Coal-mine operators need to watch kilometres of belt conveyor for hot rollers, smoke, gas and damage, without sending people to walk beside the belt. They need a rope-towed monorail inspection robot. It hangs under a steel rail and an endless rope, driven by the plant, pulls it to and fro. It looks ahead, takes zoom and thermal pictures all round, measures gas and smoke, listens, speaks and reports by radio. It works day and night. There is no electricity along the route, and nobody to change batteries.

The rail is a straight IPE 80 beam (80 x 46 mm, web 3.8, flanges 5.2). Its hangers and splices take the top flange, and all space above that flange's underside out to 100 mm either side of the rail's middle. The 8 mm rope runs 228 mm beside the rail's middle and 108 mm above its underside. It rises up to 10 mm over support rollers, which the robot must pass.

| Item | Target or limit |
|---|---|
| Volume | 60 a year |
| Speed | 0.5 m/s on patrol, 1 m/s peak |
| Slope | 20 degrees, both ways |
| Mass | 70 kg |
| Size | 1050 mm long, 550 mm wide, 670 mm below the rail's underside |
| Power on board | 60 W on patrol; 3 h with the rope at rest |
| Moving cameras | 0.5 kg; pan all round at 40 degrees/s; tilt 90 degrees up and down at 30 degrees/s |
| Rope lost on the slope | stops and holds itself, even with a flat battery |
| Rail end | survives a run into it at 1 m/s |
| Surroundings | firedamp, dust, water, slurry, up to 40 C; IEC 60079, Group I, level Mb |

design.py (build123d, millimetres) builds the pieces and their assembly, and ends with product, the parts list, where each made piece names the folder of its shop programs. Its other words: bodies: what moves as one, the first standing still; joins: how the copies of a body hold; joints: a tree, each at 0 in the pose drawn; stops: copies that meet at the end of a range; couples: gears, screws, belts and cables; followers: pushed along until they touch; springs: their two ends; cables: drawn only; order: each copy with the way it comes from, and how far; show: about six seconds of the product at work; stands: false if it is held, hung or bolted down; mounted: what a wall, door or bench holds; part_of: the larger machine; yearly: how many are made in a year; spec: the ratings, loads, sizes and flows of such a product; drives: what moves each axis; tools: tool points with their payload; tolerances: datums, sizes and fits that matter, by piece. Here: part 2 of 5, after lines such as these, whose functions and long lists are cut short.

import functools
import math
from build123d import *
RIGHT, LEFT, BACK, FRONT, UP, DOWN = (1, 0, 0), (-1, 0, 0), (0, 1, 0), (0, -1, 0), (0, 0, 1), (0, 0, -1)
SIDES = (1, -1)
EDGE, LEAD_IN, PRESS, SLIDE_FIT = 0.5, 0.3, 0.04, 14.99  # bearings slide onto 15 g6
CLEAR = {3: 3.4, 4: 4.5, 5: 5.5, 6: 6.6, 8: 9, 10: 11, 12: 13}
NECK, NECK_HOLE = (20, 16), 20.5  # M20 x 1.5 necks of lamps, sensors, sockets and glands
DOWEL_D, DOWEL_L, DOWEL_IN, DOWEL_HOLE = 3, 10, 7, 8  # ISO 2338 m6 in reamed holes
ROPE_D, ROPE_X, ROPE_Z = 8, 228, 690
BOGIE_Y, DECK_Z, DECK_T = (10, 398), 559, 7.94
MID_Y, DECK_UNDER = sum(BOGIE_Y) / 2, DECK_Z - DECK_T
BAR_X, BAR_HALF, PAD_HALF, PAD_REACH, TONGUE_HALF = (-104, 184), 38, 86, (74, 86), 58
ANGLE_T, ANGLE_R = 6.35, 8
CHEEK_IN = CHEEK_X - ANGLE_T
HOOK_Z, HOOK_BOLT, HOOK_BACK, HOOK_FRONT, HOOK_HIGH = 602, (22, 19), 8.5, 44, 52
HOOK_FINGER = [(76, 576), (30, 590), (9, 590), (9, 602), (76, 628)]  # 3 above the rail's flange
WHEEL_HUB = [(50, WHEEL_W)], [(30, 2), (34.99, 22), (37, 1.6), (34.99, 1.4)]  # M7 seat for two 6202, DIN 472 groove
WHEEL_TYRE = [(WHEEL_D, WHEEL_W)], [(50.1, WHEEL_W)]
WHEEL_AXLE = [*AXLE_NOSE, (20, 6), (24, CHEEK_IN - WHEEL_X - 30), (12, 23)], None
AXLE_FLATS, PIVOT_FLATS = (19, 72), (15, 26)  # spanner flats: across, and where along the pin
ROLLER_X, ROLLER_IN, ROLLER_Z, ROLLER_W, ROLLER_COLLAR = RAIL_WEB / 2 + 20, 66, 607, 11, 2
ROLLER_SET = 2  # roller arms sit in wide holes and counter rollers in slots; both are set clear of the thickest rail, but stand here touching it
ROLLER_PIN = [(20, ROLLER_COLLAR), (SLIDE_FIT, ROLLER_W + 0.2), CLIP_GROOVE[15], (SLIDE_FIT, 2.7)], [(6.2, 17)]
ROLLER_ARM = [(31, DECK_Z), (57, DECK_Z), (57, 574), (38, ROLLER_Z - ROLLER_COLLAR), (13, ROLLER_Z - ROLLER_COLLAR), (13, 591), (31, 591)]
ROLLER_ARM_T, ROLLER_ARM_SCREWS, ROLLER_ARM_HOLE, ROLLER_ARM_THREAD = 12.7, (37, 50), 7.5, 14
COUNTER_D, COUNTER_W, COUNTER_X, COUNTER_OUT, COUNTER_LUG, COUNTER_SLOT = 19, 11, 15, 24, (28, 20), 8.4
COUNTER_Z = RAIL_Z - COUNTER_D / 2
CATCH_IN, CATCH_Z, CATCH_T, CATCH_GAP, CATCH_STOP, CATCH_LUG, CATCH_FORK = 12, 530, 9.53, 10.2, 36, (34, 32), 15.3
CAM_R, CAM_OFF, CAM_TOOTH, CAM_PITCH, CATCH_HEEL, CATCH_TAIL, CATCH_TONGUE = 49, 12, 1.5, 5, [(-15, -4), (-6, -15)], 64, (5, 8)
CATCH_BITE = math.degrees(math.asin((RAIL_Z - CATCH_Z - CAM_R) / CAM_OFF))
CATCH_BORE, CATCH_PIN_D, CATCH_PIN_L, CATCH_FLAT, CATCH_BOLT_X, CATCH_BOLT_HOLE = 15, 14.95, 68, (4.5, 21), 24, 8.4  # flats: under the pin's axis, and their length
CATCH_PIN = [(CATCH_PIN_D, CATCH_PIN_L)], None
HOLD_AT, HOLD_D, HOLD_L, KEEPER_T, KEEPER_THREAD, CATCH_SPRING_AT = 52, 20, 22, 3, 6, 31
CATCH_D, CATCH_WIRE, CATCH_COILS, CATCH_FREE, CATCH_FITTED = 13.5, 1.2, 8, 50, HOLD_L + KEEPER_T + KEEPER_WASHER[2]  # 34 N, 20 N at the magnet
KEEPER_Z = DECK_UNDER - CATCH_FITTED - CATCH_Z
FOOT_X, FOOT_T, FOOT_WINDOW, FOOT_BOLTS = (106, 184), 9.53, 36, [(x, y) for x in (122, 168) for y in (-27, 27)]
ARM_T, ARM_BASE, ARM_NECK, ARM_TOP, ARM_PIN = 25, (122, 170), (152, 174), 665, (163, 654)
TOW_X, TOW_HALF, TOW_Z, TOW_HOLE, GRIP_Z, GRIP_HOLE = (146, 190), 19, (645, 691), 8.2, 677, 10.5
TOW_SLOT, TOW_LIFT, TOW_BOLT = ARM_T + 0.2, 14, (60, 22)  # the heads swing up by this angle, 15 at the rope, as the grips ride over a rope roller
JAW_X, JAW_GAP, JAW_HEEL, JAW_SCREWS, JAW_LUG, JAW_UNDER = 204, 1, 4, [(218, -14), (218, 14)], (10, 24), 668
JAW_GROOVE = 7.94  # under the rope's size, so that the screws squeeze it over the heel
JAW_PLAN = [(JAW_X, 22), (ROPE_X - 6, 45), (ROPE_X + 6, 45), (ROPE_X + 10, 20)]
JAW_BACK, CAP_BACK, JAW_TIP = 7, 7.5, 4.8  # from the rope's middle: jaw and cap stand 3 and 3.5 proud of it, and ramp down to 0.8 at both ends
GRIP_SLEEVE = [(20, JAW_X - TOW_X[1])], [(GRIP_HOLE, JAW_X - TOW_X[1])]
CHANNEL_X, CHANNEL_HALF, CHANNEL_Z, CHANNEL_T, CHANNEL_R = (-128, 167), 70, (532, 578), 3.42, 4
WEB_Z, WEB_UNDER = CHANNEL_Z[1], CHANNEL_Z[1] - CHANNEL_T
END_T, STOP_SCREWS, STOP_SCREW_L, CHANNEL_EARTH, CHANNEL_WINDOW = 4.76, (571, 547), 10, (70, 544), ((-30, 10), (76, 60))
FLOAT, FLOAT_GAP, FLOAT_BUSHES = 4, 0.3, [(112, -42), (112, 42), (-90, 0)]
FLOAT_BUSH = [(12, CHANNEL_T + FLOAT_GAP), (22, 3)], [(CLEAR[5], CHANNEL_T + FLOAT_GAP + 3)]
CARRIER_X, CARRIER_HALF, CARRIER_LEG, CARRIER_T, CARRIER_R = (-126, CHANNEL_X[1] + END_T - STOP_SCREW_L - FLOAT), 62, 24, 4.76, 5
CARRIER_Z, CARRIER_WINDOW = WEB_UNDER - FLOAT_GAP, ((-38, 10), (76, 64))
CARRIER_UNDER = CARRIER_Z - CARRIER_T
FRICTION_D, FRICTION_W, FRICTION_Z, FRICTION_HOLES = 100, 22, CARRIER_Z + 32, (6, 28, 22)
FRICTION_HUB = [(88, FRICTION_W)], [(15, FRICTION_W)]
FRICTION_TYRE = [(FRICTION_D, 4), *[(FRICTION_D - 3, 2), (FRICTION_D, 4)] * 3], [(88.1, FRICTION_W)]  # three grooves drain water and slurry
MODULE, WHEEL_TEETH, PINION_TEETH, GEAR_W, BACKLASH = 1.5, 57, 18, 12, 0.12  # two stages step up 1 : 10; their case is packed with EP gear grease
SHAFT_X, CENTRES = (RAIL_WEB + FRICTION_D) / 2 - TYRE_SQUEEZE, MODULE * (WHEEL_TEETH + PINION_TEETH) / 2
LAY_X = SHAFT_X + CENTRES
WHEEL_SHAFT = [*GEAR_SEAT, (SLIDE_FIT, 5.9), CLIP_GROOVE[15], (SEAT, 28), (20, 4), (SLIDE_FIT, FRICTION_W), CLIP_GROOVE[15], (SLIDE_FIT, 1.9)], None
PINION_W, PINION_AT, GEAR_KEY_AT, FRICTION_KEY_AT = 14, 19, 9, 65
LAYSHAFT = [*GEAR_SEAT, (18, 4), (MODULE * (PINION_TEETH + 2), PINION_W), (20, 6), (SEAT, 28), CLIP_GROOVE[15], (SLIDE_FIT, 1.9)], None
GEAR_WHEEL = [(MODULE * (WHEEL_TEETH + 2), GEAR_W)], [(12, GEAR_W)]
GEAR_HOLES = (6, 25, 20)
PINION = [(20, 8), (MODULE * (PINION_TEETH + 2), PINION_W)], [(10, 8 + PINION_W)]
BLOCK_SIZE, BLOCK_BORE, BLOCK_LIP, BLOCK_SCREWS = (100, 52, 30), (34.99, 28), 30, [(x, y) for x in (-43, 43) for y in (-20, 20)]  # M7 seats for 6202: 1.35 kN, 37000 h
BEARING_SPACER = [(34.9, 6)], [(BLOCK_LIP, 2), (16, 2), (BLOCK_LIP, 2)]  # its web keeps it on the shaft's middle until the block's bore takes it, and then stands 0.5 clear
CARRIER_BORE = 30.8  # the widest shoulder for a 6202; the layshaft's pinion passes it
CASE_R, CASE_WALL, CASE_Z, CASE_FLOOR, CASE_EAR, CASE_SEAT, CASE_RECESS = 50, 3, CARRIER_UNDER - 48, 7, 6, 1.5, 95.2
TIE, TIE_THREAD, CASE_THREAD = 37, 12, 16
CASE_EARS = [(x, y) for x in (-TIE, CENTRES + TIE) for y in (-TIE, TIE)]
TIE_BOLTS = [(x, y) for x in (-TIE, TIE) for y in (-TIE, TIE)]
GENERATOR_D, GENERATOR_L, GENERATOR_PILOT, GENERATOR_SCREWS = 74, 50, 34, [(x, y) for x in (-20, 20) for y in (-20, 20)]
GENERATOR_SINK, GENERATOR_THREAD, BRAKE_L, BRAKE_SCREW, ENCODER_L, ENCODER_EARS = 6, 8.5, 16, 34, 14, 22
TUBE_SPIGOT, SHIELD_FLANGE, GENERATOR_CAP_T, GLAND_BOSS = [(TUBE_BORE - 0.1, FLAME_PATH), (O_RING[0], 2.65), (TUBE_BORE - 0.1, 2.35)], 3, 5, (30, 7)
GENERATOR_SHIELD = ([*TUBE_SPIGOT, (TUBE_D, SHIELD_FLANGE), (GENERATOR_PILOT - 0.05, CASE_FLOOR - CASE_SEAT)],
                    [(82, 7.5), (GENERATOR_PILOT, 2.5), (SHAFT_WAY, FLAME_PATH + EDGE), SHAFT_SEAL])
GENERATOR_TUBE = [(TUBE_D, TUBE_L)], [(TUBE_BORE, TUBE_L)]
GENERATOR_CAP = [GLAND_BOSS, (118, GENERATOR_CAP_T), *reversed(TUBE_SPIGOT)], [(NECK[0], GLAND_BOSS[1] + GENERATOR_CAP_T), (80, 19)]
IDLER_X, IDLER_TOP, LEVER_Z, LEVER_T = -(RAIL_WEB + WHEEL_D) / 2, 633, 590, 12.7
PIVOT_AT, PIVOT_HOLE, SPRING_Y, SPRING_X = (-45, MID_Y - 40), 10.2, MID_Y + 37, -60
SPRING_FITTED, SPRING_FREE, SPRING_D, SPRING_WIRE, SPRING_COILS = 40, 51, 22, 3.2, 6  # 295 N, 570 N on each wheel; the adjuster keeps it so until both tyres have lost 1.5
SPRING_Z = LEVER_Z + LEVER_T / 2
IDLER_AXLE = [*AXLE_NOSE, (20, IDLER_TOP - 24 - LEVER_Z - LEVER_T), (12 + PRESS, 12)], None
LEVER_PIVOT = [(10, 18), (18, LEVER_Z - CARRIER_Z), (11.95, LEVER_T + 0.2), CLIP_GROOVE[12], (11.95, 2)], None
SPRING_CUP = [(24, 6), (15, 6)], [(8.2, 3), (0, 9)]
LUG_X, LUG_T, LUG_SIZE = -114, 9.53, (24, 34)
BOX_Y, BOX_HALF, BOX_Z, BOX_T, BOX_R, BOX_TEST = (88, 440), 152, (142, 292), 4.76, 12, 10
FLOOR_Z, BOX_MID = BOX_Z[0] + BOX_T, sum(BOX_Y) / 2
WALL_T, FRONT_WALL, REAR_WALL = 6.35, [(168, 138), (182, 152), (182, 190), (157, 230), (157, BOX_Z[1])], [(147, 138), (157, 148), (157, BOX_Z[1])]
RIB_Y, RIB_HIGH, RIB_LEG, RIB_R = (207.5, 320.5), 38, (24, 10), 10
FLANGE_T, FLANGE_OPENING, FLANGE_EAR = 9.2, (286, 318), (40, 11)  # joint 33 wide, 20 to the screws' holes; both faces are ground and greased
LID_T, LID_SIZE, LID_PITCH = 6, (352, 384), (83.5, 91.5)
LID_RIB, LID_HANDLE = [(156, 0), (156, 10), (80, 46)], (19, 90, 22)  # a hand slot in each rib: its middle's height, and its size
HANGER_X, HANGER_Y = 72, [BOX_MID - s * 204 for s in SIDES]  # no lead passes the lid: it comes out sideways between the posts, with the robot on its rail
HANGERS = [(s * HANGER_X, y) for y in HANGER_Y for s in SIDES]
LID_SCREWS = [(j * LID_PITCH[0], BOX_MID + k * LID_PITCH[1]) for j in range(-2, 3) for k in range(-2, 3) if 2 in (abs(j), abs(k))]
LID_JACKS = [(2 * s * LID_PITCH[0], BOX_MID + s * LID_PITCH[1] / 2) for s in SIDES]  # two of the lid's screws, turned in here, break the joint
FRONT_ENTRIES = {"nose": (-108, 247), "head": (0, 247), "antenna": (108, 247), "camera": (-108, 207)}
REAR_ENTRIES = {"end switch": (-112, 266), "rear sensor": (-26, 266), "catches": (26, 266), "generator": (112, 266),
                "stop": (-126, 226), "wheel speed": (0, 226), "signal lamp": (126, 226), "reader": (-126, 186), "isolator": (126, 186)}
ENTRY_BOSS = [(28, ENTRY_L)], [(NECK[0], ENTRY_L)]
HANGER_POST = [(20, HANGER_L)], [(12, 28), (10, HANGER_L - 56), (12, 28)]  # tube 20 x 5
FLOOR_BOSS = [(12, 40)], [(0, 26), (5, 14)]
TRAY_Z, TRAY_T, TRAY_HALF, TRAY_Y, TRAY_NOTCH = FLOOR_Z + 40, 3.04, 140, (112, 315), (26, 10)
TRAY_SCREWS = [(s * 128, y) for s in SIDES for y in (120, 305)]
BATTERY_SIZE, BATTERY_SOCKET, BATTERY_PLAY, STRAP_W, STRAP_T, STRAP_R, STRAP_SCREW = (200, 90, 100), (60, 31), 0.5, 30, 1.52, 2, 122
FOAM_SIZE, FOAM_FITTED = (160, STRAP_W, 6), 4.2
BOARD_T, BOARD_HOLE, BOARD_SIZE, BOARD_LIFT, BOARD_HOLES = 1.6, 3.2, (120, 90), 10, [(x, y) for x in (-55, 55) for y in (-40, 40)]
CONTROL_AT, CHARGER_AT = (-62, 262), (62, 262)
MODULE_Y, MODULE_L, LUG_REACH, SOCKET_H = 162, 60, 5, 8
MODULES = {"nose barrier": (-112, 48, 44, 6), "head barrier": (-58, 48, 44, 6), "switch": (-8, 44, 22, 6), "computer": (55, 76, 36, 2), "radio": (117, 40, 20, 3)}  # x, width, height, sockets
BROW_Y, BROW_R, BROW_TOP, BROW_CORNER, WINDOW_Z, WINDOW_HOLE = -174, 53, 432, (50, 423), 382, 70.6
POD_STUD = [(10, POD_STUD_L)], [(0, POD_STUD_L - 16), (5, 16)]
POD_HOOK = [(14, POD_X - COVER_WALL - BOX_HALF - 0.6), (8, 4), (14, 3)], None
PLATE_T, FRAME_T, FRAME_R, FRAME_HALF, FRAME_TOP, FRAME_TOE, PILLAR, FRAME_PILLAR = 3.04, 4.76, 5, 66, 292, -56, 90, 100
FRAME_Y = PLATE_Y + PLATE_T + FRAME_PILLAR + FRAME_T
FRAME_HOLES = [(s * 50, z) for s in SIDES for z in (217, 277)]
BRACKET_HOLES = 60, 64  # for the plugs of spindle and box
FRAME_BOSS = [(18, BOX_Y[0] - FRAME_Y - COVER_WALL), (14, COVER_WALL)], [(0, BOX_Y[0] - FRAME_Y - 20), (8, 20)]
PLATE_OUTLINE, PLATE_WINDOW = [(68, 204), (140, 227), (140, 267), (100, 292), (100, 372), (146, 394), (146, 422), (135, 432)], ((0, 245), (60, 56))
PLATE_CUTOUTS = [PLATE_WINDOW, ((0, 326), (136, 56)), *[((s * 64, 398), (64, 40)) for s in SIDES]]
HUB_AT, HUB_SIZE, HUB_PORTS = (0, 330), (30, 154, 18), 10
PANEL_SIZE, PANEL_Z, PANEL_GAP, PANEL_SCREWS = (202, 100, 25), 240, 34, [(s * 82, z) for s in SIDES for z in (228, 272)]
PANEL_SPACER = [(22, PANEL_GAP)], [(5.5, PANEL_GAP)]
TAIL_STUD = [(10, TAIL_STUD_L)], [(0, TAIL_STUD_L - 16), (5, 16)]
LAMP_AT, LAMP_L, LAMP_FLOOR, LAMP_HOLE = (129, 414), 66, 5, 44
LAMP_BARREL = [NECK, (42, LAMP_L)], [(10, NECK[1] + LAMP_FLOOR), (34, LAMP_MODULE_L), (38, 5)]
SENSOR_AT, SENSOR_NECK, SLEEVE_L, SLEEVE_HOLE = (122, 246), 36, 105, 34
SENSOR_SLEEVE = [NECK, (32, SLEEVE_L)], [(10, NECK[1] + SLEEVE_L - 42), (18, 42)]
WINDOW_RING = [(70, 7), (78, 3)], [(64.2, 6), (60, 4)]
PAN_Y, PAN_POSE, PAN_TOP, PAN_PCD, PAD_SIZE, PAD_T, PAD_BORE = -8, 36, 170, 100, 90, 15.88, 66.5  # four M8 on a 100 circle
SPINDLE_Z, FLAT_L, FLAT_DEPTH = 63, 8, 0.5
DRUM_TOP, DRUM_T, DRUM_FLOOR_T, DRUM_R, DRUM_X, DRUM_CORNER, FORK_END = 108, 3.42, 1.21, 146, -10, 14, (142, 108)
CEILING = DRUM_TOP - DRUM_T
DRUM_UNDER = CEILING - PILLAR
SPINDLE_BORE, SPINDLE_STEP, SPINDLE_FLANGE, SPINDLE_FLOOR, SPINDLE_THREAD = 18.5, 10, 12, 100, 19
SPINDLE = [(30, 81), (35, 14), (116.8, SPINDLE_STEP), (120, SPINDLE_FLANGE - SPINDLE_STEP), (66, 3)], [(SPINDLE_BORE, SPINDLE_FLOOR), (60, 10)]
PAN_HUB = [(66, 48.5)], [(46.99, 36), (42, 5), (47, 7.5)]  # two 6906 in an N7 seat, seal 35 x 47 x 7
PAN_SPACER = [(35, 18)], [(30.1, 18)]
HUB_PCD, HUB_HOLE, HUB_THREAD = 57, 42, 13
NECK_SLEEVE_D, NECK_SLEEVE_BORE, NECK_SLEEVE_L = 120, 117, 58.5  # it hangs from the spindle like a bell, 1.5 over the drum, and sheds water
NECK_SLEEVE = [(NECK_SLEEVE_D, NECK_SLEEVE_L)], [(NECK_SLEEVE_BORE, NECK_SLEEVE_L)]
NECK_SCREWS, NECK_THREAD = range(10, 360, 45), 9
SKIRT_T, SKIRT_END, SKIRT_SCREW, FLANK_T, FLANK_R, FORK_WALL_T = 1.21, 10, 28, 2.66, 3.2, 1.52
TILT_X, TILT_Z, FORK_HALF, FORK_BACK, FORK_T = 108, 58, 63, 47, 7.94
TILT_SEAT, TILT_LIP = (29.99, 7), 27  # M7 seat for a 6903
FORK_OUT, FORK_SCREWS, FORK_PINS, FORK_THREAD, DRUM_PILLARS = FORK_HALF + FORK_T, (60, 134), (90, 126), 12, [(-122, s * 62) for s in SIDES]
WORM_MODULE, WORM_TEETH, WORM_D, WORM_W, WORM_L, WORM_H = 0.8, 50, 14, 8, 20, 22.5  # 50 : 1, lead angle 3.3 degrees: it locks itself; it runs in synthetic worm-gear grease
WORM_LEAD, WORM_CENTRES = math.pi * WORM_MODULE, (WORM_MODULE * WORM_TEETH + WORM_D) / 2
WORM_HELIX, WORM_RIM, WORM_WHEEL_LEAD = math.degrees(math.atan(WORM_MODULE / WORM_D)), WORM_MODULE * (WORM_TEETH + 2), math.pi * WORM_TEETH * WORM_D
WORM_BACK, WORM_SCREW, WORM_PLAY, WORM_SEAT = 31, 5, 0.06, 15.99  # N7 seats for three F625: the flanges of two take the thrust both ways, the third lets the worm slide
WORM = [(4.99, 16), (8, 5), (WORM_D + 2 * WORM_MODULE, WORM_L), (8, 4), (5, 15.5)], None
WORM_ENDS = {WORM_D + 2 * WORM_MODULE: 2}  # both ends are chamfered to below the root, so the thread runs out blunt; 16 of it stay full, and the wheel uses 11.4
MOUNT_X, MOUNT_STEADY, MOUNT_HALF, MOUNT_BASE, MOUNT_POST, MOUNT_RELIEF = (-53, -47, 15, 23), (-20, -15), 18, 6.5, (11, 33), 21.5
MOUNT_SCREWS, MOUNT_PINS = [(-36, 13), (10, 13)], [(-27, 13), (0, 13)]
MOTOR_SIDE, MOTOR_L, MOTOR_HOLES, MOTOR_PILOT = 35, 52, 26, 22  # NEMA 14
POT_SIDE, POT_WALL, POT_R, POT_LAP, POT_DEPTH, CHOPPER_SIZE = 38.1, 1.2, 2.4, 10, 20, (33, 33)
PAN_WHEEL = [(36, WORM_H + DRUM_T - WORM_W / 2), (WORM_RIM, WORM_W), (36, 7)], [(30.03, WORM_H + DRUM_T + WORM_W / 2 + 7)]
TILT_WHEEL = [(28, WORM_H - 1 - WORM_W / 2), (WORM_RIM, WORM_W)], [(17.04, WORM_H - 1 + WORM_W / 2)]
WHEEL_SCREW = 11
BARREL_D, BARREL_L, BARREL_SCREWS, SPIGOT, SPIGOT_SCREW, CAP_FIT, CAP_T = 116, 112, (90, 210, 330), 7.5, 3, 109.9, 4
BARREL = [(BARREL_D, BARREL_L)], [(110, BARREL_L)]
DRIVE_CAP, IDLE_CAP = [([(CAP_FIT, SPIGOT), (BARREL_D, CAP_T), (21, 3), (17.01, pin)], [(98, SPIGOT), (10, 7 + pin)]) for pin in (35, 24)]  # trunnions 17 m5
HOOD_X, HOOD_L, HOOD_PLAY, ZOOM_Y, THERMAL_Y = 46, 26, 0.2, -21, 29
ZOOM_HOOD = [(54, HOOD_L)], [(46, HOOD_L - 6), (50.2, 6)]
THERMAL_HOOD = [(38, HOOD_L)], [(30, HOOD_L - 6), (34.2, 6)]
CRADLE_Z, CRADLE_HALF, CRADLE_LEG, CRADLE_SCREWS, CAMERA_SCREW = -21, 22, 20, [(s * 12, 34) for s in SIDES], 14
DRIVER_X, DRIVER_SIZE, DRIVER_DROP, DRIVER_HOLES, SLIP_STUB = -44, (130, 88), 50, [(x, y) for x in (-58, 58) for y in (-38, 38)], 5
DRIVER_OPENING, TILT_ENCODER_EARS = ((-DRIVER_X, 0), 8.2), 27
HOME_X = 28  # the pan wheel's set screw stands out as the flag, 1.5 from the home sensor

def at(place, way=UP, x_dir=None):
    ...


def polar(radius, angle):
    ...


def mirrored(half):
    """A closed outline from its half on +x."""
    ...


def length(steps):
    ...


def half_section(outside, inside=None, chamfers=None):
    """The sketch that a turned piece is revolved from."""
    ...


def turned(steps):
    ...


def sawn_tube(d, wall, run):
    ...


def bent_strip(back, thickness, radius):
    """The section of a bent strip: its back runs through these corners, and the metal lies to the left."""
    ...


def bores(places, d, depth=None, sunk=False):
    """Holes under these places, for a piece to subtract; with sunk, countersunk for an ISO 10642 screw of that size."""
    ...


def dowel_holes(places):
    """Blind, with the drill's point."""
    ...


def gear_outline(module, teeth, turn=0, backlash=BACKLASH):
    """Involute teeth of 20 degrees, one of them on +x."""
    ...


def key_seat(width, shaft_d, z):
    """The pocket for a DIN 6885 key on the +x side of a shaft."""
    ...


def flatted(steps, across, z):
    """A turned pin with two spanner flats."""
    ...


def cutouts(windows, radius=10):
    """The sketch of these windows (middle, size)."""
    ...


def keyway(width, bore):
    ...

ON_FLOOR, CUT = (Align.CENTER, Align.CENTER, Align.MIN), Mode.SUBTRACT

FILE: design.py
def drop_hook(hand):
    """Its pad lies on the cheek at x = 0, with the bolts on y = 0; the finger reaches over the rail's flange."""
    front = HOOK_FRONT - HOOK_BOLT[0]
    with BuildPart() as p:
        extrude(bent_strip([(0, -HOOK_BACK), (0, front), (-CHEEK_IN, front)], ANGLE_T, ANGLE_R), HOOK_HIGH / 2, both=True)
        with BuildSketch(Plane.XZ):
            Polygon((0, HOOK_HIGH / 2), *[(x - CHEEK_IN, z - HOOK_Z) for x, z in reversed(HOOK_FINGER)], (0, -HOOK_HIGH / 2), align=None)
        extrude(amount=HOOK_FRONT, both=True, mode=Mode.INTERSECT)
        fillet(p.edges().filter_by(Axis.X).group_by(Axis.Y)[0], 4)
        add(bores([at((0, 0, s * HOOK_BOLT[1]), RIGHT) for s in SIDES], CLEAR[6], ANGLE_T), mode=CUT)
        if hand < 0:
            mirror(about=Plane.XY, mode=Mode.REPLACE)
    return p.part


def make_leading_hook():
    return drop_hook(-1)


def make_trailing_hook():
    return drop_hook(1)


def make_wheel_hub():
    return turned(WHEEL_HUB)


def make_wheel_tyre():
    return turned(WHEEL_TYRE)


def make_wheel_axle():
    return flatted(WHEEL_AXLE, *AXLE_FLATS)


def make_roller_pin():
    return turned(ROLLER_PIN)


def make_roller_arm():
    """It reaches over the rail's flange; drawn in the trolley's x and z."""
    with BuildPart() as p:
        with BuildSketch() as outline:
            Polygon(*ROLLER_ARM, align=None)
            fillet(outline.vertices().sort_by_distance(ROLLER_ARM[-1])[0], 3)
        extrude(amount=ROLLER_ARM_T / 2, both=True)
        add(bores([at((ROLLER_X, ROLLER_Z - ROLLER_COLLAR, 0), BACK), *[at((x, DECK_Z, 0), FRONT) for x in ROLLER_ARM_SCREWS]], 6, ROLLER_ARM_THREAD), mode=CUT)
    return p.part


def lug(size, high, hole, slot=0, thickness=LUG_T):
    with BuildPart() as p:
        with BuildSketch() as outline:
            Rectangle(*size, align=(Align.CENTER, Align.MIN))
            fillet(outline.vertices().group_by(Axis.Y)[-1], 8)
            with Locations((0, high)):
                Circle(hole / 2, mode=CUT)
                if slot:
                    Rectangle(hole, slot, align=(Align.CENTER, Align.MIN), mode=CUT)
        extrude(amount=thickness)
    return p.part


def make_counter_lug():
    return lug(COUNTER_LUG, COUNTER_Z - DECK_Z - ROLLER_SET, COUNTER_SLOT, COUNTER_LUG[1])


def make_catch_lug():
    """A fork, open below; the disc springs hold the pin up in its end."""
    return lug(CATCH_LUG, DECK_UNDER - CATCH_Z + (CATCH_FORK - CATCH_PIN_D) / 2, CATCH_FORK, CATCH_LUG[1], ANGLE_T)


def make_catch_pawl():
    """About its pin. The tail points to +x, and carries the magnet's keeper and a tongue for the spring."""
    teeth = [Vector(polar(CAM_R - CAM_TOOTH * (k % 2), 90 + CATCH_BITE + CAM_PITCH * k / 2)) - Vector(CAM_OFF, 0) for k in range(-4, 11)]
    root = teeth[0].X + (teeth[0].Y - KEEPER_Z) * math.tan(math.radians(CATCH_STOP))
    with BuildPart() as p:
        with BuildSketch() as outline:
            Polygon(*teeth, *CATCH_HEEL, (CATCH_TAIL, CATCH_HEEL[1][1]), (CATCH_TAIL, KEEPER_Z), (root, KEEPER_Z), align=None)
            fillet(outline.vertices().group_by(Axis.Y)[0], 5)
            with Locations((CATCH_SPRING_AT, KEEPER_Z)):
                Rectangle(*CATCH_TONGUE, align=(Align.CENTER, Align.MIN))
            Circle(CATCH_BORE / 2, mode=CUT)
        extrude(amount=CATCH_T / 2, both=True)
        add(bores([at((HOLD_AT, KEEPER_Z, 0), BACK)], 3, KEEPER_THREAD), mode=CUT)
    return p.part


def make_catch_pin():
    """A flat under each end seats a stack of disc springs."""
    with BuildPart() as p:
        revolve(half_section(*CATCH_PIN), Axis.Z)
        with Locations(*[(0, -CATCH_FLAT[0], z) for z in (0, CATCH_PIN_L)]):
            Box(CATCH_BORE, CATCH_BORE, 2 * CATCH_FLAT[1], align=(Align.CENTER, Align.MAX, Align.CENTER), mode=CUT)
        add(bores([at((0, -CATCH_FLAT[0], CATCH_PIN_L / 2 + s * CATCH_BOLT_X), FRONT) for s in SIDES], CATCH_BOLT_HOLE, CATCH_BORE), mode=CUT)
    return p.part


def make_catch_spring():
    return sawn_tube(CATCH_D, CATCH_WIRE, CATCH_FITTED)


def make_hanger_post():
    return turned(HANGER_POST)


# Tow arms and grips, in the trolley's x and z

def make_tow_foot():
    with BuildPart() as p:
        with BuildSketch():
            with Locations((sum(FOOT_X) / 2, 0)):
                RectangleRounded(FOOT_X[1] - FOOT_X[0], 2 * BAR_HALF, 6)
            with Locations(*FOOT_BOLTS):
                Circle(CLEAR[10] / 2, mode=CUT)
        extrude(amount=FOOT_T)
    return p.part


def make_tow_arm():
    """The head rests on the outer half of its top; the inner half falls away, and stops the head's swing."""
    foot, over = DECK_Z + FOOT_T, ARM_TOP - ARM_PIN[1]
    ridge = ARM_PIN[0] - over * math.tan(math.radians(TOW_LIFT / 2))
    eaves = ARM_TOP - (ridge - ARM_NECK[0]) * math.tan(math.radians(TOW_LIFT))
    with BuildPart() as p:
        with BuildSketch() as outline:
            Polygon((ARM_BASE[0], 0), (ARM_BASE[1], 0), (ARM_NECK[1], TOW_Z[0] - foot), (ARM_NECK[1], ARM_TOP - foot),
                    (ridge, ARM_TOP - foot), (ARM_NECK[0], eaves - foot), (ARM_NECK[0], TOW_Z[0] - foot), align=None)
            fillet(outline.vertices().sort_by_distance((ARM_NECK[0], TOW_Z[0] - foot))[0], 20)
            fillet(outline.vertices().sort_by_distance((ridge, ARM_TOP - foot))[0], over)
            with Locations((ARM_PIN[0], ARM_PIN[1] - foot)):
                Circle(TOW_HOLE / 2, mode=CUT)
        extrude(amount=ARM_T / 2, both=True)
    return p.part


def make_tow_head():
    """About the grip's axis."""
    with BuildPart() as p:
        with Locations((sum(TOW_X) / 2, 0, sum(TOW_Z) / 2 - GRIP_Z)):
            Box(TOW_X[1] - TOW_X[0], 2 * TOW_HALF, TOW_Z[1] - TOW_Z[0])
        fillet(p.edges().filter_by(Axis.Z), 3)
        with Locations((sum(TOW_X) / 2, 0, ARM_TOP - GRIP_Z)):
            Box(100, TOW_SLOT, 100, align=(Align.CENTER, Align.CENTER, Align.MAX), mode=CUT)
        add(bores([at((ARM_PIN[0], -TOW_HALF, ARM_PIN[1] - GRIP_Z), FRONT)], TOW_HOLE, 2 * TOW_HALF), mode=CUT)
        add(bores([at((TOW_X[0], 0, 0), LEFT)], GRIP_HOLE, TOW_X[1] - TOW_X[0]), mode=CUT)
    return p.part


def make_grip_sleeve():
    return turned(GRIP_SLEEVE)


def jaw_outline():
    """About the rope."""
    with BuildSketch() as outline:
        Polygon(*[(x - ROPE_X, -y) for x, y in JAW_PLAN], *[(x - ROPE_X, y) for x, y in reversed(JAW_PLAN)], align=None)
        fillet(outline.vertices(), 2)
    return outline.sketch


def jaw_ramps(back, tip):
    """The side view of a jaw's or cap's back, which runs out in a ramp at both ends, to ride over the rope's rollers."""
    flat, half = JAW_PLAN[0][1], JAW_PLAN[1][1]
    with BuildSketch(Plane.YZ) as side:
        Polygon(*mirrored([(half, -tip), (half, tip), (flat, back)]), align=None)
    return side.sketch


def jaw_lug():
    """It takes the grip's bolt, 14 beside the rope and clear of the rollers."""
    with BuildSketch() as outline:
        with Locations((JAW_X - ROPE_X, 0)):
            RectangleRounded(*JAW_LUG, 1, align=(Align.MIN, Align.CENTER))
    return outline.sketch


def make_grip_jaw():
    with BuildPart() as p:
        extrude(Plane.XY.offset(-JAW_BACK) * jaw_outline(), JAW_BACK + JAW_GAP / 2)
        extrude(jaw_ramps(-JAW_BACK, -JAW_TIP), 30, both=True, mode=Mode.INTERSECT)
        extrude(Plane.XY.offset(JAW_UNDER - ROPE_Z) * jaw_lug(), ROPE_Z - JAW_UNDER - JAW_BACK)
        with Locations((JAW_X + JAW_HEEL - ROPE_X, 0, -JAW_GAP / 2)):
            Box(60, 100, 2, align=(Align.MIN, Align.CENTER, Align.MIN), mode=CUT)
        Cylinder(JAW_GROOVE / 2, 100, rotation=(90, 0, 0), mode=CUT)
        add(bores([(x - ROPE_X, y, 0) for x, y in JAW_SCREWS], 6, JAW_BACK), mode=CUT)
        add(bores([at((JAW_X - ROPE_X, 0, GRIP_Z - ROPE_Z), LEFT)], 10, JAW_LUG[0]), mode=CUT)
    return p.part


def make_grip_cap():
    with BuildPart() as p:
        extrude(Plane.XY.offset(JAW_GAP / 2) * jaw_outline(), CAP_BACK - JAW_GAP / 2)
        extrude(jaw_ramps(CAP_BACK, JAW_TIP), 30, both=True, mode=Mode.INTERSECT)
        Cylinder(JAW_GROOVE / 2, 100, rotation=(90, 0, 0), mode=CUT)
        add(bores([(x - ROPE_X, y, CAP_BACK) for x, y in JAW_SCREWS], 6, CAP_BACK, sunk=True), mode=CUT)
    return p.part


# Generator module

BLOCK_X = SHAFT_X + CENTRES / 2


def channel(xs, half, leg, thickness, radius):
    """Open below, about the middle of its top."""
    with BuildPart() as p:
        section = bent_strip([(half, -leg), (half, 0), (-half, 0), (-half, -leg)], thickness, radius)
        extrude(Plane.YZ.offset(xs[0]) * section, xs[1] - xs[0], dir=RIGHT)
    return p.part


CHANNEL_EARTH_AT = at((CHANNEL_EARTH[0], -CHANNEL_HALF, CHANNEL_EARTH[1] - WEB_Z), FRONT)


def make_generator_channel():
    """What stands on the carrier comes up through its windows."""
    room, bush = 2 * FLOAT + 3, FLOAT_BUSH[0][0][0]
    with BuildPart() as p:
        add(channel(CHANNEL_X, CHANNEL_HALF, WEB_Z - CHANNEL_Z[0], CHANNEL_T, CHANNEL_R))
        with BuildSketch():
            add(cutouts([((BLOCK_X, 0), (BLOCK_SIZE[0] + room, BLOCK_SIZE[1] + 3)), ((LUG_X - LUG_T, SPRING_Y - MID_Y), (2 * LUG_T + room + 6, LUG_SIZE[0] + 6))], 4))
            add(cutouts([CHANNEL_WINDOW]))
            with Locations((PIVOT_AT[0], PIVOT_AT[1] - MID_Y)):
                SlotOverall(LEVER_PIVOT[0][1][0] + room, LEVER_PIVOT[0][1][0] + 3)
            with Locations(*[(x + EDGE, y) for x, y in FLOAT_BUSHES]):
                SlotOverall(bush + 2 * (FLOAT + EDGE), bush + FLOAT_GAP)
        extrude(amount=-CHANNEL_T, mode=CUT)
        add(bores([CHANNEL_EARTH_AT], CLEAR[5], CHANNEL_T), mode=CUT)
    return p.part


def make_channel_end():
    """Its two screws stop the carrier and the gear case."""
    with BuildPart() as p:
        with BuildSketch() as outline:
            Rectangle(2 * CHANNEL_HALF, WEB_Z - CHANNEL_Z[0], align=(Align.CENTER, Align.MAX))
            fillet(outline.vertices().group_by(Axis.Y)[-1], CHANNEL_R + CHANNEL_T)
            with Locations(*[(0, z - WEB_Z) for z in STOP_SCREWS]):
                Circle(6 / 2, mode=CUT)
        extrude(amount=END_T)
    return p.part


def make_carrier():
    with BuildPart() as p:
        add(channel(CARRIER_X, CARRIER_HALF, CARRIER_LEG, CARRIER_T, CARRIER_R))
        extrude(cutouts([CARRIER_WINDOW]), -CARRIER_T, mode=CUT)
        add(bores([(SHAFT_X, 0, 0), (LAY_X, 0, 0)], CARRIER_BORE, CARRIER_T), mode=CUT)
        add(bores([(PIVOT_AT[0], PIVOT_AT[1] - MID_Y, 0)], PIVOT_HOLE, CARRIER_T), mode=CUT)
        add(bores([(x, y, 0) for x, y in FLOAT_BUSHES], 5, CARRIER_T), mode=CUT)
        add(bores([(SHAFT_X + x, y, 0) for x, y in CASE_EARS], 5, CARRIER_T, sunk=True), mode=CUT)
        add(bores([at((BLOCK_X + x, y, -CARRIER_T), DOWN) for x, y in BLOCK_SCREWS], 5, CARRIER_T, sunk=True), mode=CUT)
    return p.part


def make_float_bush():
    return turned(FLOAT_BUSH)


def make_spring_lug():
    return lug(LUG_SIZE, SPRING_Z - CARRIER_Z, 8)


def make_bearing_block():
    with BuildPart() as p:
        with BuildSketch():
            RectangleRounded(*BLOCK_SIZE[:2], 6)
            with GridLocations(CENTRES, 0, 2, 1):
                Circle(BLOCK_LIP / 2, mode=CUT)
            with Locations(*BLOCK_SCREWS):
                Circle(5 / 2, mode=CUT)
        extrude(amount=BLOCK_SIZE[2])
        with GridLocations(CENTRES, 0, 2, 1):
            Cylinder(BLOCK_BORE[0] / 2, BLOCK_BORE[1], align=ON_FLOOR, mode=CUT)
            Cone(BLOCK_BORE[0] / 2 + LEAD_IN, BLOCK_BORE[0] / 2, LEAD_IN, align=ON_FLOOR, mode=CUT)
    return p.part


def make_bearing_spacer():
    return turned(BEARING_SPACER)


def make_wheel_shaft():
    with BuildPart() as p:
        revolve(half_section(*WHEEL_SHAFT), Axis.Z)
        add([key_seat(4, 12, GEAR_KEY_AT), key_seat(5, 15, FRICTION_KEY_AT)], mode=CUT)
    return p.part


def toothed(steps, module, teeth, z, width):
    """A turned blank with spur teeth from z up."""
    with BuildPart() as p:
        revolve(half_section(*steps), Axis.Z)
        with BuildSketch(Plane.XY.offset(z)):
            Circle(module * (teeth + 6) / 2)
            add(gear_outline(module, teeth), mode=CUT)
        extrude(amount=width, mode=CUT)
    return p.part


def make_layshaft():
    with BuildPart() as p:
        add(toothed(LAYSHAFT, MODULE, PINION_TEETH, PINION_AT, PINION_W))
        add(key_seat(4, 12, GEAR_KEY_AT), mode=CUT)
    return p.part


def make_gear_wheel():
    with BuildPart() as p:
        add(toothed(GEAR_WHEEL, MODULE, WHEEL_TEETH, 0, GEAR_W))
        extrude(keyway(4, 12), GEAR_W, mode=CUT)
        with PolarLocations(*GEAR_HOLES[1::-1]):
            Cylinder(GEAR_HOLES[2] / 2, GEAR_W, align=ON_FLOOR, mode=CUT)
    return p.part


def make_generator_pinion():
    with BuildPart() as p:
        add(toothed(PINION, MODULE, PINION_TEETH, 8, PINION_W))
        add(bores([at((10, 0, 4), RIGHT)], 4, 10), mode=CUT)
    return p.part


def make_friction_hub():
    with BuildPart() as p:
        revolve(half_section(*FRICTION_HUB), Axis.Z)
        extrude(keyway(5, 15), FRICTION_W, mode=CUT)
        with PolarLocations(*FRICTION_HOLES[1::-1]):
            Cylinder(FRICTION_HOLES[2] / 2, FRICTION_W, align=ON_FLOOR, mode=CUT)
    return p.part


def make_friction_tyre():
    return turned(FRICTION_TYRE)


def make_gear_case():
    """About the generator's axis, on its underside."""
    high = CARRIER_UNDER - CASE_Z
    with BuildPart() as p:
        with BuildSketch() as outline:
            with Locations((CENTRES / 2, 0)):
                SlotCenterToCenter(CENTRES, 2 * CASE_R)
            with Locations(*CASE_EARS):
                Circle(CASE_EAR)
            fillet([v for v in outline.vertices() if abs(math.hypot(min(abs(v.X), abs(v.X - CENTRES)), v.Y) - CASE_R) < 0.01 and 20 < abs(v.Y) < 45], 10)
        extrude(amount=high)
        with BuildSketch(Plane.XY.offset(CASE_FLOOR)):
            with Locations((CENTRES / 2, 0)):
                SlotCenterToCenter(CENTRES, 2 * (CASE_R - CASE_WALL))
        extrude(amount=high, mode=CUT)
        Cylinder(CASE_RECESS / 2, CASE_SEAT, align=ON_FLOOR, mode=CUT)
        Cylinder(GENERATOR_PILOT / 2, CASE_FLOOR, align=ON_FLOOR, mode=CUT)
        add(bores([(x, y, high) for x, y in CASE_EARS], 5, CASE_THREAD), mode=CUT)
        add(bores([at((x, y, 0), DOWN) for x, y in TIE_BOLTS if x < 0], 5, TIE_THREAD), mode=CUT)
        add(bores([at((x, y, 0), DOWN) for x, y in TIE_BOLTS if x > 0], 5, CASE_FLOOR), mode=CUT)
    return p.part


def make_generator_shield():
    with BuildPart() as p:
        revolve(half_section(*GENERATOR_SHIELD), Axis.Z)
        add(bores([at((x, y, GENERATOR_SHIELD[1][0][1]), DOWN) for x, y in GENERATOR_SCREWS], 4, GENERATOR_THREAD), mode=CUT)
    return p.part


def make_generator_tube():
    return turned(GENERATOR_TUBE)

def make_generator_cap():
    with BuildPart() as p:
        revolve(half_section(*GENERATOR_CAP), Axis.Z)
        add(bores([at((x, y, GLAND_BOSS[1]), DOWN) for x, y in TIE_BOLTS], CLEAR[5], GENERATOR_CAP_T), mode=CUT)
    return p.part


def make_preload_lever():
    """About its pivot. A tongue on its end holds the spring."""
    wheel, (x, y) = (IDLER_X - PIVOT_AT[0], MID_Y - PIVOT_AT[1]), (SPRING_X - PIVOT_AT[0], SPRING_Y - PIVOT_AT[1])
    with BuildPart() as p:
        with BuildSketch() as outline:
            Polygon((-13, -13), (13, -13), (wheel[0] + 14, wheel[1]), (x + 22, y + 13), (x, y + 13), (x, y - 16), align=None)
            fillet(outline.vertices().filter_by(lambda v: v.X > x + 1), 10)
            with Locations((x, y)):
                Rectangle(20, 8)
            with Locations(wheel):
                Circle(12 / 2, mode=CUT)
            Circle(14 / 2, mode=CUT)
        extrude(amount=LEVER_T)
    return p.part


def make_lever_pivot():
    return flatted(LEVER_PIVOT, *PIVOT_FLATS)


def make_idler_axle():
    return turned(IDLER_AXLE)


def make_spring_cup():
    return turned(SPRING_CUP)


def make_preload_spring():
    with BuildPart() as p:
        with BuildSketch():
            Circle(SPRING_D / 2)
            Circle(SPRING_D / 2 - SPRING_WIRE, mode=CUT)
        extrude(amount=SPRING_FITTED)
    return p.part


# Box

def make_box_shell():
    high = BOX_Z[1] - BOX_Z[0]
    with BuildPart() as p:
        section = bent_strip([(-BOX_HALF, high), (-BOX_HALF, 0), (BOX_HALF, 0), (BOX_HALF, high)], BOX_T, BOX_R)
        extrude(Plane.XZ * section, BOX_Y[1] - BOX_Y[0] - 2 * WALL_T, dir=BACK)
    return p.part


def end_wall(half, entries):
    with BuildPart() as p:
        with BuildSketch():
            Polygon(*mirrored(half), align=None)
            with Locations(*entries.values()):
                Circle(NECK_HOLE / 2, mode=CUT)
        extrude(amount=WALL_T)
    return p.part


def make_front_wall():
    return end_wall(FRONT_WALL, FRONT_ENTRIES)


def make_rear_wall():
    return end_wall(REAR_WALL, REAR_ENTRIES)


def make_box_rib():
    """A U across the floor and up both sides."""
    wall, top = BOX_HALF - BOX_T - 0.2, FLOOR_Z + RIB_HIGH
    with BuildPart() as p:
        with BuildSketch() as outline:
            Polygon(*mirrored([(wall, FLOOR_Z), (wall, BOX_Z[1]), (wall - RIB_LEG[1], BOX_Z[1]), (wall - RIB_LEG[0], top)]), align=None)
            fillet(outline.vertices().group_by(Axis.Y)[0], BOX_R)
            fillet(outline.vertices().filter_by(lambda v: abs(v.Y - top) < 0.01), RIB_R)
        extrude(amount=WALL_T / 2, both=True)
    return p.part


def make_entry_boss():
    return turned(ENTRY_BOSS)


def make_box_flange():
    """Four ears stand out beyond the lid, for the hanger posts."""
    with BuildPart() as p:
        with BuildSketch() as outline:
            with Locations((0, BOX_MID)):
                Rectangle(*LID_SIZE)
                with GridLocations(2 * HANGER_X, 0, 2, 1):
                    Rectangle(FLANGE_EAR[0], HANGER_Y[1] - HANGER_Y[0] + 2 * FLANGE_EAR[1])
                Rectangle(*FLANGE_OPENING, mode=CUT)
            fillet(outline.vertices(), 8)
            for holes, d in ((LID_SCREWS, 8), (HANGERS, CLEAR[12])):
                with Locations(*holes):
                    Circle(d / 2, mode=CUT)
        extrude(amount=FLANGE_T)
    return p.part


def make_box_lid():
    with BuildPart() as p:
        with BuildSketch():
            with Locations((0, BOX_MID)):
                RectangleRounded(*LID_SIZE, 8)
            for holes, d in ((LID_SCREWS, CLEAR[8]), (LID_JACKS, 8)):
                with Locations(*holes):
                    Circle(d / 2, mode=CUT)
        extrude(amount=LID_T)
    return p.part


def make_lid_rib():
    with BuildPart() as p:
        with BuildSketch() as outline:
            Polygon(*mirrored(LID_RIB), align=None)
            fillet(outline.vertices().group_by(Axis.Y)[-1], 30)
            with Locations((0, LID_HANDLE[0])):
                SlotOverall(*LID_HANDLE[1:], mode=CUT)
        extrude(amount=WALL_T / 2, both=True)
    return p.part


def make_floor_boss():
    return turned(FLOOR_BOSS)


def make_frame_boss():
    return turned(FRAME_BOSS)


def make_pod_stud():
    return turned(POD_STUD)


def make_pod_hook():
    return turned(POD_HOOK)


def make_tail_stud():
    return turned(TAIL_STUD)


BOARD_PILLARS = [(cx + x, cy + y) for cx, cy in (CONTROL_AT, CHARGER_AT) for x, y in BOARD_HOLES]
MODULE_SCREWS = [(x, MODULE_Y + s * (MODULE_L / 2 + LUG_REACH)) for x, *_ in MODULES.values() for s in SIDES]


def make_tray():
    with BuildPart() as p:
        with BuildSketch():
            with Locations((0, sum(TRAY_Y) / 2)):
                RectangleRounded(2 * TRAY_HALF, TRAY_Y[1] - TRAY_Y[0], 6)
            with Locations(CONTROL_AT, CHARGER_AT):
                RectangleRounded(90, 60, 10, mode=CUT)
            with Locations(*[(s * TRAY_HALF, RIB_Y[0]) for s in SIDES]):
                SlotOverall(2 * TRAY_NOTCH[0], TRAY_NOTCH[1], mode=CUT)
            with Locations(*TRAY_SCREWS):
                Circle(CLEAR[5] / 2, mode=CUT)
            with Locations(*BOARD_PILLARS, *MODULE_SCREWS):
                Circle(3 / 2, mode=CUT)
        extrude(amount=TRAY_T)
    return p.part


def make_battery_strap():
    """About the level of its feet."""
    half, high = BATTERY_SIZE[0] / 2 + 0.2, FLOOR_Z + BATTERY_SIZE[2] + FOAM_FITTED - TRAY_Z
    with BuildPart() as p:
        section = bent_strip([(-STRAP_SCREW - 10, 0), (-half, 0), (-half, high), (half, high), (half, 0), (STRAP_SCREW + 10, 0)], STRAP_T, STRAP_R)
        extrude(Plane.XZ * section, STRAP_W / 2, both=True)
        add(bores([(s * STRAP_SCREW, 0, STRAP_T) for s in SIDES], CLEAR[5], STRAP_T), mode=CUT)
    return p.part


def bare_board(size, holes, more=()):
    with BuildPart() as p:
        with BuildSketch():
            Rectangle(*size)
            for place, d in [*[(hole, BOARD_HOLE) for hole in holes], *more]:
                with Locations(place):
                    Circle(d / 2, mode=CUT)
        extrude(amount=BOARD_T)
    return p.part


def make_generator_board():
    return bare_board(BOARD_SIZE, BOARD_HOLES)


def make_control_board():
    return bare_board(BOARD_SIZE, BOARD_HOLES)


def make_driver_board():
    return bare_board(DRIVER_SIZE, DRIVER_HOLES, [DRIVER_OPENING])


def make_chopper_board():
    return bare_board(CHOPPER_SIZE, [])


# Nose

PAN_BOLTS = [polar(PAN_PCD / 2, a) for a in (45, 135, 225, 315)]
FRAME_Z = PAN_TOP + PAD_T


def make_head_bracket():
    with BuildPart() as p:
        extrude(Plane.YZ * bent_strip([(FRAME_TOE, FRAME_Z), (FRAME_Y, FRAME_Z), (FRAME_Y, FRAME_TOP)], FRAME_T, FRAME_R), FRAME_HALF, both=True)
        fillet(p.edges().filter_by(Axis.Y).group_by(Axis.Z)[-1] + p.edges().filter_by(Axis.Z).group_by(Axis.Y)[0], 6)
        add(bores([(x, PAN_Y + y, FRAME_Z + FRAME_T) for x, y in PAN_BOLTS], CLEAR[8], FRAME_T), mode=CUT)
        add(bores([(0, PAN_Y, FRAME_Z + FRAME_T)], BRACKET_HOLES[0], FRAME_T), mode=CUT)
        add(bores([at((x, FRAME_Y, z), BACK) for x, z in FRAME_HOLES], CLEAR[8], FRAME_T), mode=CUT)
        add(bores([at((0, FRAME_Y, FRONT_ENTRIES["head"][1]), BACK)], BRACKET_HOLES[1], FRAME_T), mode=CUT)
    return p.part


def make_pan_pad():
    with BuildPart() as p:
        with BuildSketch():
            RectangleRounded(PAD_SIZE, PAD_SIZE, 8)
            Circle(PAD_BORE / 2, mode=CUT)
            with Locations(*PAN_BOLTS):
                Circle(CLEAR[8] / 2, mode=CUT)
        extrude(amount=PAD_T)
    return p.part


NECK_PLACES = [(0, WINDOW_Z)] + [(s * x, z) for x, z in (LAMP_AT, SENSOR_AT) for s in SIDES]
HUB_SCREWS = [(HUB_AT[0] + s * (HUB_SIZE[1] / 2 + LUG_REACH), HUB_AT[1]) for s in SIDES]


def make_sensor_plate():
    with BuildPart() as p:
        with BuildSketch() as outline:
            Polygon(*mirrored(PLATE_OUTLINE), align=None)
            fillet(outline.vertices(), 6)
            add(cutouts(PLATE_CUTOUTS), mode=CUT)
            for holes, d in ((NECK_PLACES, NECK_HOLE), (FRAME_HOLES, CLEAR[8]), (PANEL_SCREWS, CLEAR[5]), (HUB_SCREWS, 3)):
                with Locations(*holes):
                    Circle(d / 2, mode=CUT)
        extrude(amount=PLATE_T)
    return p.part


def make_lamp_barrel():
    return turned(LAMP_BARREL)


def make_sensor_sleeve():
    return turned(SENSOR_SLEEVE)


def make_window_ring():
    return turned(WINDOW_RING)


def make_panel_spacer():
    return turned(PANEL_SPACER)


# Pan-tilt head

def set_screw_flat(shaft_d, z, angle):
    with BuildPart() as p:
        with Locations(Rot(0, 0, angle) * Pos(shaft_d / 2 - FLAT_DEPTH, 0, z)):
            Box(2, 20, FLAT_L, align=(Align.MIN, Align.CENTER, Align.CENTER))
    return p.part


SPINDLE_FLAT_Z = DRUM_TOP - WHEEL_SCREW - SPINDLE_Z
TRUNNION_FLAT_Z = FORK_OUT + 1 + WHEEL_SCREW - (BARREL_L / 2 - SPIGOT)
HUB_HOLES = [polar(HUB_PCD / 2, a) for a in (45, 135, 225, 315)]
PAN_MOUNT = at((-WORM_CENTRES, 0, CEILING), DOWN, FRONT)
TILT_MOUNT = at((TILT_X, -FORK_OUT, TILT_Z + WORM_CENTRES), FRONT, RIGHT)
FORK_HOLES = [(x, s * (FORK_HALF + FORK_T / 2)) for x in FORK_SCREWS for s in SIDES]
HUB_PINS, FORK_PIN_HOLES = [polar(HUB_PCD / 2, a) for a in (90, 270)], [(x, s * (FORK_HALF + FORK_T / 2)) for s in (-1, 1) for x in FORK_PINS]
DRIVER_PILLARS = [(DRIVER_X + x, y) for x, y in DRIVER_HOLES]
PAN_MOUNT_HOLES, PAN_MOUNT_PINS = [[tuple((PAN_MOUNT * Pos(x, y)).position)[:2] for x, y in holes] for holes in (MOUNT_SCREWS, MOUNT_PINS)]
DRUM_PINS = HUB_PINS + FORK_PIN_HOLES + PAN_MOUNT_PINS
HOME_SCREWS = [(HOME_X, s * (6 + LUG_REACH)) for s in SIDES]


def neck_screws(top, d=NECK_SLEEVE_D):
    """Round the spindle's step, under the sleeve's top."""
    return [at((*polar(d / 2, a), top - SPINDLE_STEP / 2), (*polar(1, a), 0)) for a in NECK_SCREWS]


NECK_TOP = PAN_TOP - SPINDLE_FLANGE + SPINDLE_STEP
SPINDLE_RIM_HOLES = neck_screws(NECK_TOP - SPINDLE_Z, SPINDLE[0][2][0])


def make_pan_spindle():
    with BuildPart() as p:
        revolve(half_section(*SPINDLE), Axis.Z)
        add(bores([(x, y, PAN_TOP - SPINDLE_Z) for x, y in PAN_BOLTS], 8, SPINDLE_FLANGE), mode=CUT)
        add(bores([(0, 0, SPINDLE_FLOOR)], NECK[0], SPINDLE_THREAD), mode=CUT)
        add(bores(SPINDLE_RIM_HOLES, 4, NECK_THREAD), mode=CUT)
        add(set_screw_flat(30, SPINDLE_FLAT_Z, PAN_POSE), mode=CUT)
    return p.part


def make_pan_hub():
    with BuildPart() as p:
        revolve(half_section(*PAN_HUB), Axis.Z)
        add(bores([at((x, y, 0), DOWN) for x, y in HUB_HOLES], 4, HUB_THREAD), mode=CUT)
        add(dowel_holes([at((x, y, 0), DOWN) for x, y in HUB_PINS]), mode=CUT)
    return p.part


def make_pan_spacer():
    return turned(PAN_SPACER)


def make_neck_sleeve():
    with BuildPart() as p:
        revolve(half_section(*NECK_SLEEVE), Axis.Z)
        add(bores(neck_screws(NECK_SLEEVE_L), CLEAR[4], NECK_SLEEVE_D - NECK_SLEEVE_BORE), mode=CUT)
    return p.part


def drum_outline():
    """A half round that runs out in a fork for the camera barrel."""
    side = [(DRUM_X, DRUM_R), (DRUM_CORNER, DRUM_R), FORK_END, (FORK_END[0], FORK_HALF), (FORK_BACK, FORK_HALF)]
    with BuildSketch() as outline:
        with BuildLine():
            Polyline(*side, *[(x, -y) for x, y in reversed(side)])
            ThreePointArc((DRUM_X, -DRUM_R), (DRUM_X - DRUM_R, 0), (DRUM_X, DRUM_R))
        make_face()
        fillet([v for v in outline.vertices() if v.X > 0 and abs(v.Y) > FORK_OUT], FLANK_R + FLANK_T)
        with Locations(*FORK_HOLES):
            Circle(CLEAR[4] / 2, mode=CUT)
        with Locations(*DRUM_PILLARS):
            Circle(CLEAR[5] / 2, mode=CUT)
    return outline.sketch


def make_drum_top():
    with BuildPart() as p:
        with BuildSketch():
            add(drum_outline())
            for holes, d in (([(0, 0)], HUB_HOLE), (DRIVER_PILLARS, CLEAR[3]), (PAN_MOUNT_HOLES, 4), (HOME_SCREWS, 3), (DRUM_PINS, DOWEL_D)):
                with Locations(*holes):
                    Circle(d / 2, mode=CUT)
        extrude(amount=DRUM_T)
        add(bores([at((x, y, 0), DOWN) for x, y in HUB_HOLES], 4, DRUM_T, sunk=True), mode=CUT)
    return p.part


def make_drum_floor():
    with BuildPart() as p:
        extrude(drum_outline(), DRUM_FLOOR_T)
    return p.part


def make_drum_skirt():
    """The curved cover, about the middle of the drum's inside height."""
    with BuildPart() as p:
        with BuildSketch(Plane.XY.offset(-PILLAR / 2 - DRUM_FLOOR_T)):
            with Locations((DRUM_X + DRUM_R, 0)):
                SlotCenterToCenter(2 * DRUM_R, 2 * (DRUM_R + SKIRT_T))
                SlotCenterToCenter(2 * DRUM_R, 2 * DRUM_R, mode=CUT)
            split(bisect_by=Plane.YZ.offset(SKIRT_END), keep=Keep.BOTTOM)
        extrude(amount=PILLAR + DRUM_T + DRUM_FLOOR_T)
        add(bores([at((0, s * (DRUM_R + SKIRT_T), k * SKIRT_SCREW), (0, s, 0)) for s in SIDES for k in SIDES], CLEAR[3], SKIRT_T), mode=CUT)
    return p.part


def make_drum_flank():
    with BuildPart() as p:
        section = bent_strip([(FORK_END[0], FORK_OUT + 0.2), FORK_END, (DRUM_CORNER, DRUM_R), (DRUM_X, DRUM_R)], FLANK_T, FLANK_R)
        extrude(section, PILLAR / 2, both=True)
        add(bores([at((0, DRUM_R, k * SKIRT_SCREW), BACK) for k in SIDES], 3, FLANK_T), mode=CUT)
    return p.part


def make_fork_wall():
    with BuildPart() as p:
        with BuildSketch():
            Rectangle(2 * FORK_OUT, PILLAR)
        extrude(amount=FORK_WALL_T)
    return p.part


def fork_cheek(up, *holes):
    """About the tilt axis, on its inner face; up is the sign of the y that points up."""
    with BuildPart() as p:
        with BuildSketch():
            with Locations(((FORK_BACK + FORK_END[0]) / 2 - TILT_X, up * (CEILING - PILLAR / 2 - TILT_Z))):
                Rectangle(FORK_END[0] - FORK_BACK, PILLAR)
            Circle(TILT_LIP / 2, mode=CUT)
            for places, d in holes:
                with Locations(*places):
                    Circle(d / 2, mode=CUT)
        extrude(amount=FORK_T)
        Cylinder(TILT_SEAT[0] / 2, TILT_SEAT[1], align=ON_FLOOR, mode=CUT)
        Cone(TILT_SEAT[0] / 2 + LEAD_IN, TILT_SEAT[0] / 2, LEAD_IN, align=ON_FLOOR, mode=CUT)
        add(bores(fork_edge_holes(up), 4, FORK_THREAD), mode=CUT)
        add(dowel_holes(fork_edge_pins(up)), mode=CUT)
    return p.part


def fork_edge_holes(up):
    return [at((x - TILT_X, up * (z - TILT_Z), FORK_T / 2), (0, up * s, 0)) for x in FORK_SCREWS for z, s in ((CEILING, 1), (DRUM_UNDER, -1))]


def fork_edge_pins(up):
    return [at((x - TILT_X, up * (CEILING - TILT_Z), FORK_T / 2), (0, up, 0)) for x in FORK_PINS]


DRIVE_CHEEK_HOLES, DRIVE_CHEEK_PINS = [[(x, WORM_CENTRES + y) for x, y in holes] for holes in (MOUNT_SCREWS, MOUNT_PINS)]
IDLE_CHEEK_HOLES = [(0, s * TILT_ENCODER_EARS) for s in SIDES]


def make_drive_cheek():
    return fork_cheek(1, (DRIVE_CHEEK_HOLES, 4), (DRIVE_CHEEK_PINS, DOWEL_D))


def make_idle_cheek():
    return fork_cheek(-1, (IDLE_CHEEK_HOLES, 3))


MOTOR_SCREWS = [(y * MOTOR_HOLES / 2, WORM_H + z * MOTOR_HOLES / 2) for y in SIDES for z in SIDES]


def make_worm_mount():
    """On its mounting face, under the worm's middle; the worm wheel lies on -y."""
    back, wall, post, end = MOUNT_X
    with BuildPart() as p:
        with BuildSketch():
            with Locations((back, 0)):
                Rectangle(end - back, 2 * MOUNT_HALF, align=(Align.MIN, Align.CENTER))
            with Locations((0, -WORM_CENTRES)):
                Circle(MOUNT_RELIEF, mode=CUT)
            for holes, d in ((MOUNT_SCREWS, CLEAR[4]), (MOUNT_PINS, DOWEL_D)):
                with Locations(*holes):
                    Circle(d / 2, mode=CUT)
        extrude(amount=MOUNT_BASE)
        with Locations((back, 0, 0)):
            Box(wall - back, 2 * MOUNT_HALF, WORM_H + MOUNT_HALF, align=(Align.MIN, Align.CENTER, Align.MIN))
        for near, far in (MOUNT_STEADY, (post, end)):
            with Locations((near, 0, 0)):
                Box(far - near, 2 * MOUNT_POST[0], MOUNT_POST[1], align=(Align.MIN, Align.CENTER, Align.MIN))
        axis = [at((back, 0, WORM_H), LEFT)]
        for d, depth in ((MOTOR_PILOT, wall - back), (WORM_SEAT, end - back)):
            add(bores(axis, d, depth), mode=CUT)
        add(bores([at((back, y, z), LEFT) for y, z in MOTOR_SCREWS], CLEAR[3], wall - back), mode=CUT)
    return p.part


def make_chopper_sleeve():
    with BuildPart() as p:
        with BuildSketch():
            RectangleRounded(POT_SIDE, POT_SIDE, POT_R)
            RectangleRounded(POT_SIDE - 2 * POT_WALL, POT_SIDE - 2 * POT_WALL, POT_R - POT_WALL, mode=CUT)
        extrude(amount=POT_LAP + POT_DEPTH)
    return p.part


WORM_ROOT = WORM_D / 2 - 1.2 * WORM_MODULE
WORM_TIP = WORM_LEAD / 2 - 2 * 1.2 * WORM_MODULE * math.tan(math.radians(20))


def make_worm():
    """One right-hand start; a tooth stands on +x at the worm's middle."""
    top = WORM_D / 2 + WORM_MODULE + 0.1
    wide = WORM_TIP / 2 + (top - WORM_ROOT) * math.tan(math.radians(20))
    with BuildPart() as turn:
        with BuildSketch(Plane.XZ):
            Polygon((WORM_ROOT, -WORM_TIP / 2), (top, -wide), (top, wide), (WORM_ROOT, WORM_TIP / 2), align=None)
        with BuildLine():
            Helix(WORM_LEAD, WORM_LEAD, WORM_D / 2)
        sweep(is_frenet=True)
    with BuildPart() as p:
        revolve(half_section(*WORM, WORM_ENDS), Axis.Z)
        for k in range(-5, 5):
            add(Pos(0, 0, WORM_BACK + (k - 0.5) * WORM_LEAD) * turn.part, mode=CUT)
        add(set_screw_flat(5, WORM_SCREW, 0), mode=CUT)
    return p.part


def worm_wheel(steps):
    """Helical teeth on the second step, with a gap on +x; the set screw is on -x."""
    z, twist = steps[0][0][1], math.degrees(WORM_W * math.tan(math.radians(WORM_HELIX)) / (WORM_MODULE * WORM_TEETH))
    with BuildPart() as p:
        revolve(half_section([(d - 5 * WORM_MODULE if d == WORM_RIM else d, run) for d, run in steps[0]]), Axis.Z)
        loft([Plane.XY.offset(z + h) * gear_outline(WORM_MODULE, WORM_TEETH, 180 / WORM_TEETH + t, WORM_PLAY) for h, t in ((0, -twist), (WORM_W, twist))], ruled=True)
        revolve(half_section([(2 * WORM_RIM, length(steps[1]))], steps[1]), Axis.Z, mode=Mode.INTERSECT)
        add(bores([at((-20, 0, WHEEL_SCREW), LEFT)], 4, 20), mode=CUT)
    return p.part


def make_pan_wheel():
    return worm_wheel(PAN_WHEEL)


def make_tilt_wheel():
    return worm_wheel(TILT_WHEEL)


def barrel_screws(z, d=BARREL_D):
    return [at((*polar(d / 2, a), z), (*polar(1, a), 0)) for a in BARREL_SCREWS]


def make_camera_barrel():
    with BuildPart() as p:
        revolve(half_section(*BARREL), Axis.Z)
        for hood, y in ((ZOOM_HOOD, ZOOM_Y), (THERMAL_HOOD, THERMAL_Y)):
            add(bores([at((BARREL_D / 2, 0, BARREL_L / 2 + y), RIGHT)], hood[0][0][0] + HOOD_PLAY, 20), mode=CUT)
        add(bores(barrel_screws(SPIGOT - SPIGOT_SCREW) + barrel_screws(BARREL_L - SPIGOT + SPIGOT_SCREW), 3, 5, sunk=True), mode=CUT)
    return p.part


def barrel_cap(steps):
    with BuildPart() as p:
        revolve(half_section(*steps), Axis.Z)
        add(bores(barrel_screws(SPIGOT_SCREW), 3, 12), mode=CUT)
        add(bores([(x, y, SPIGOT + CAP_T) for x, y in CRADLE_SCREWS], 3, CAP_T, sunk=True), mode=CUT)
    return p.part


def make_drive_cap():
    with BuildPart() as p:
        add(barrel_cap(DRIVE_CAP))
        add(set_screw_flat(17, TRUNNION_FLAT_Z, 90), mode=CUT)
    return p.part


def make_idle_cap():
    return barrel_cap(IDLE_CAP)
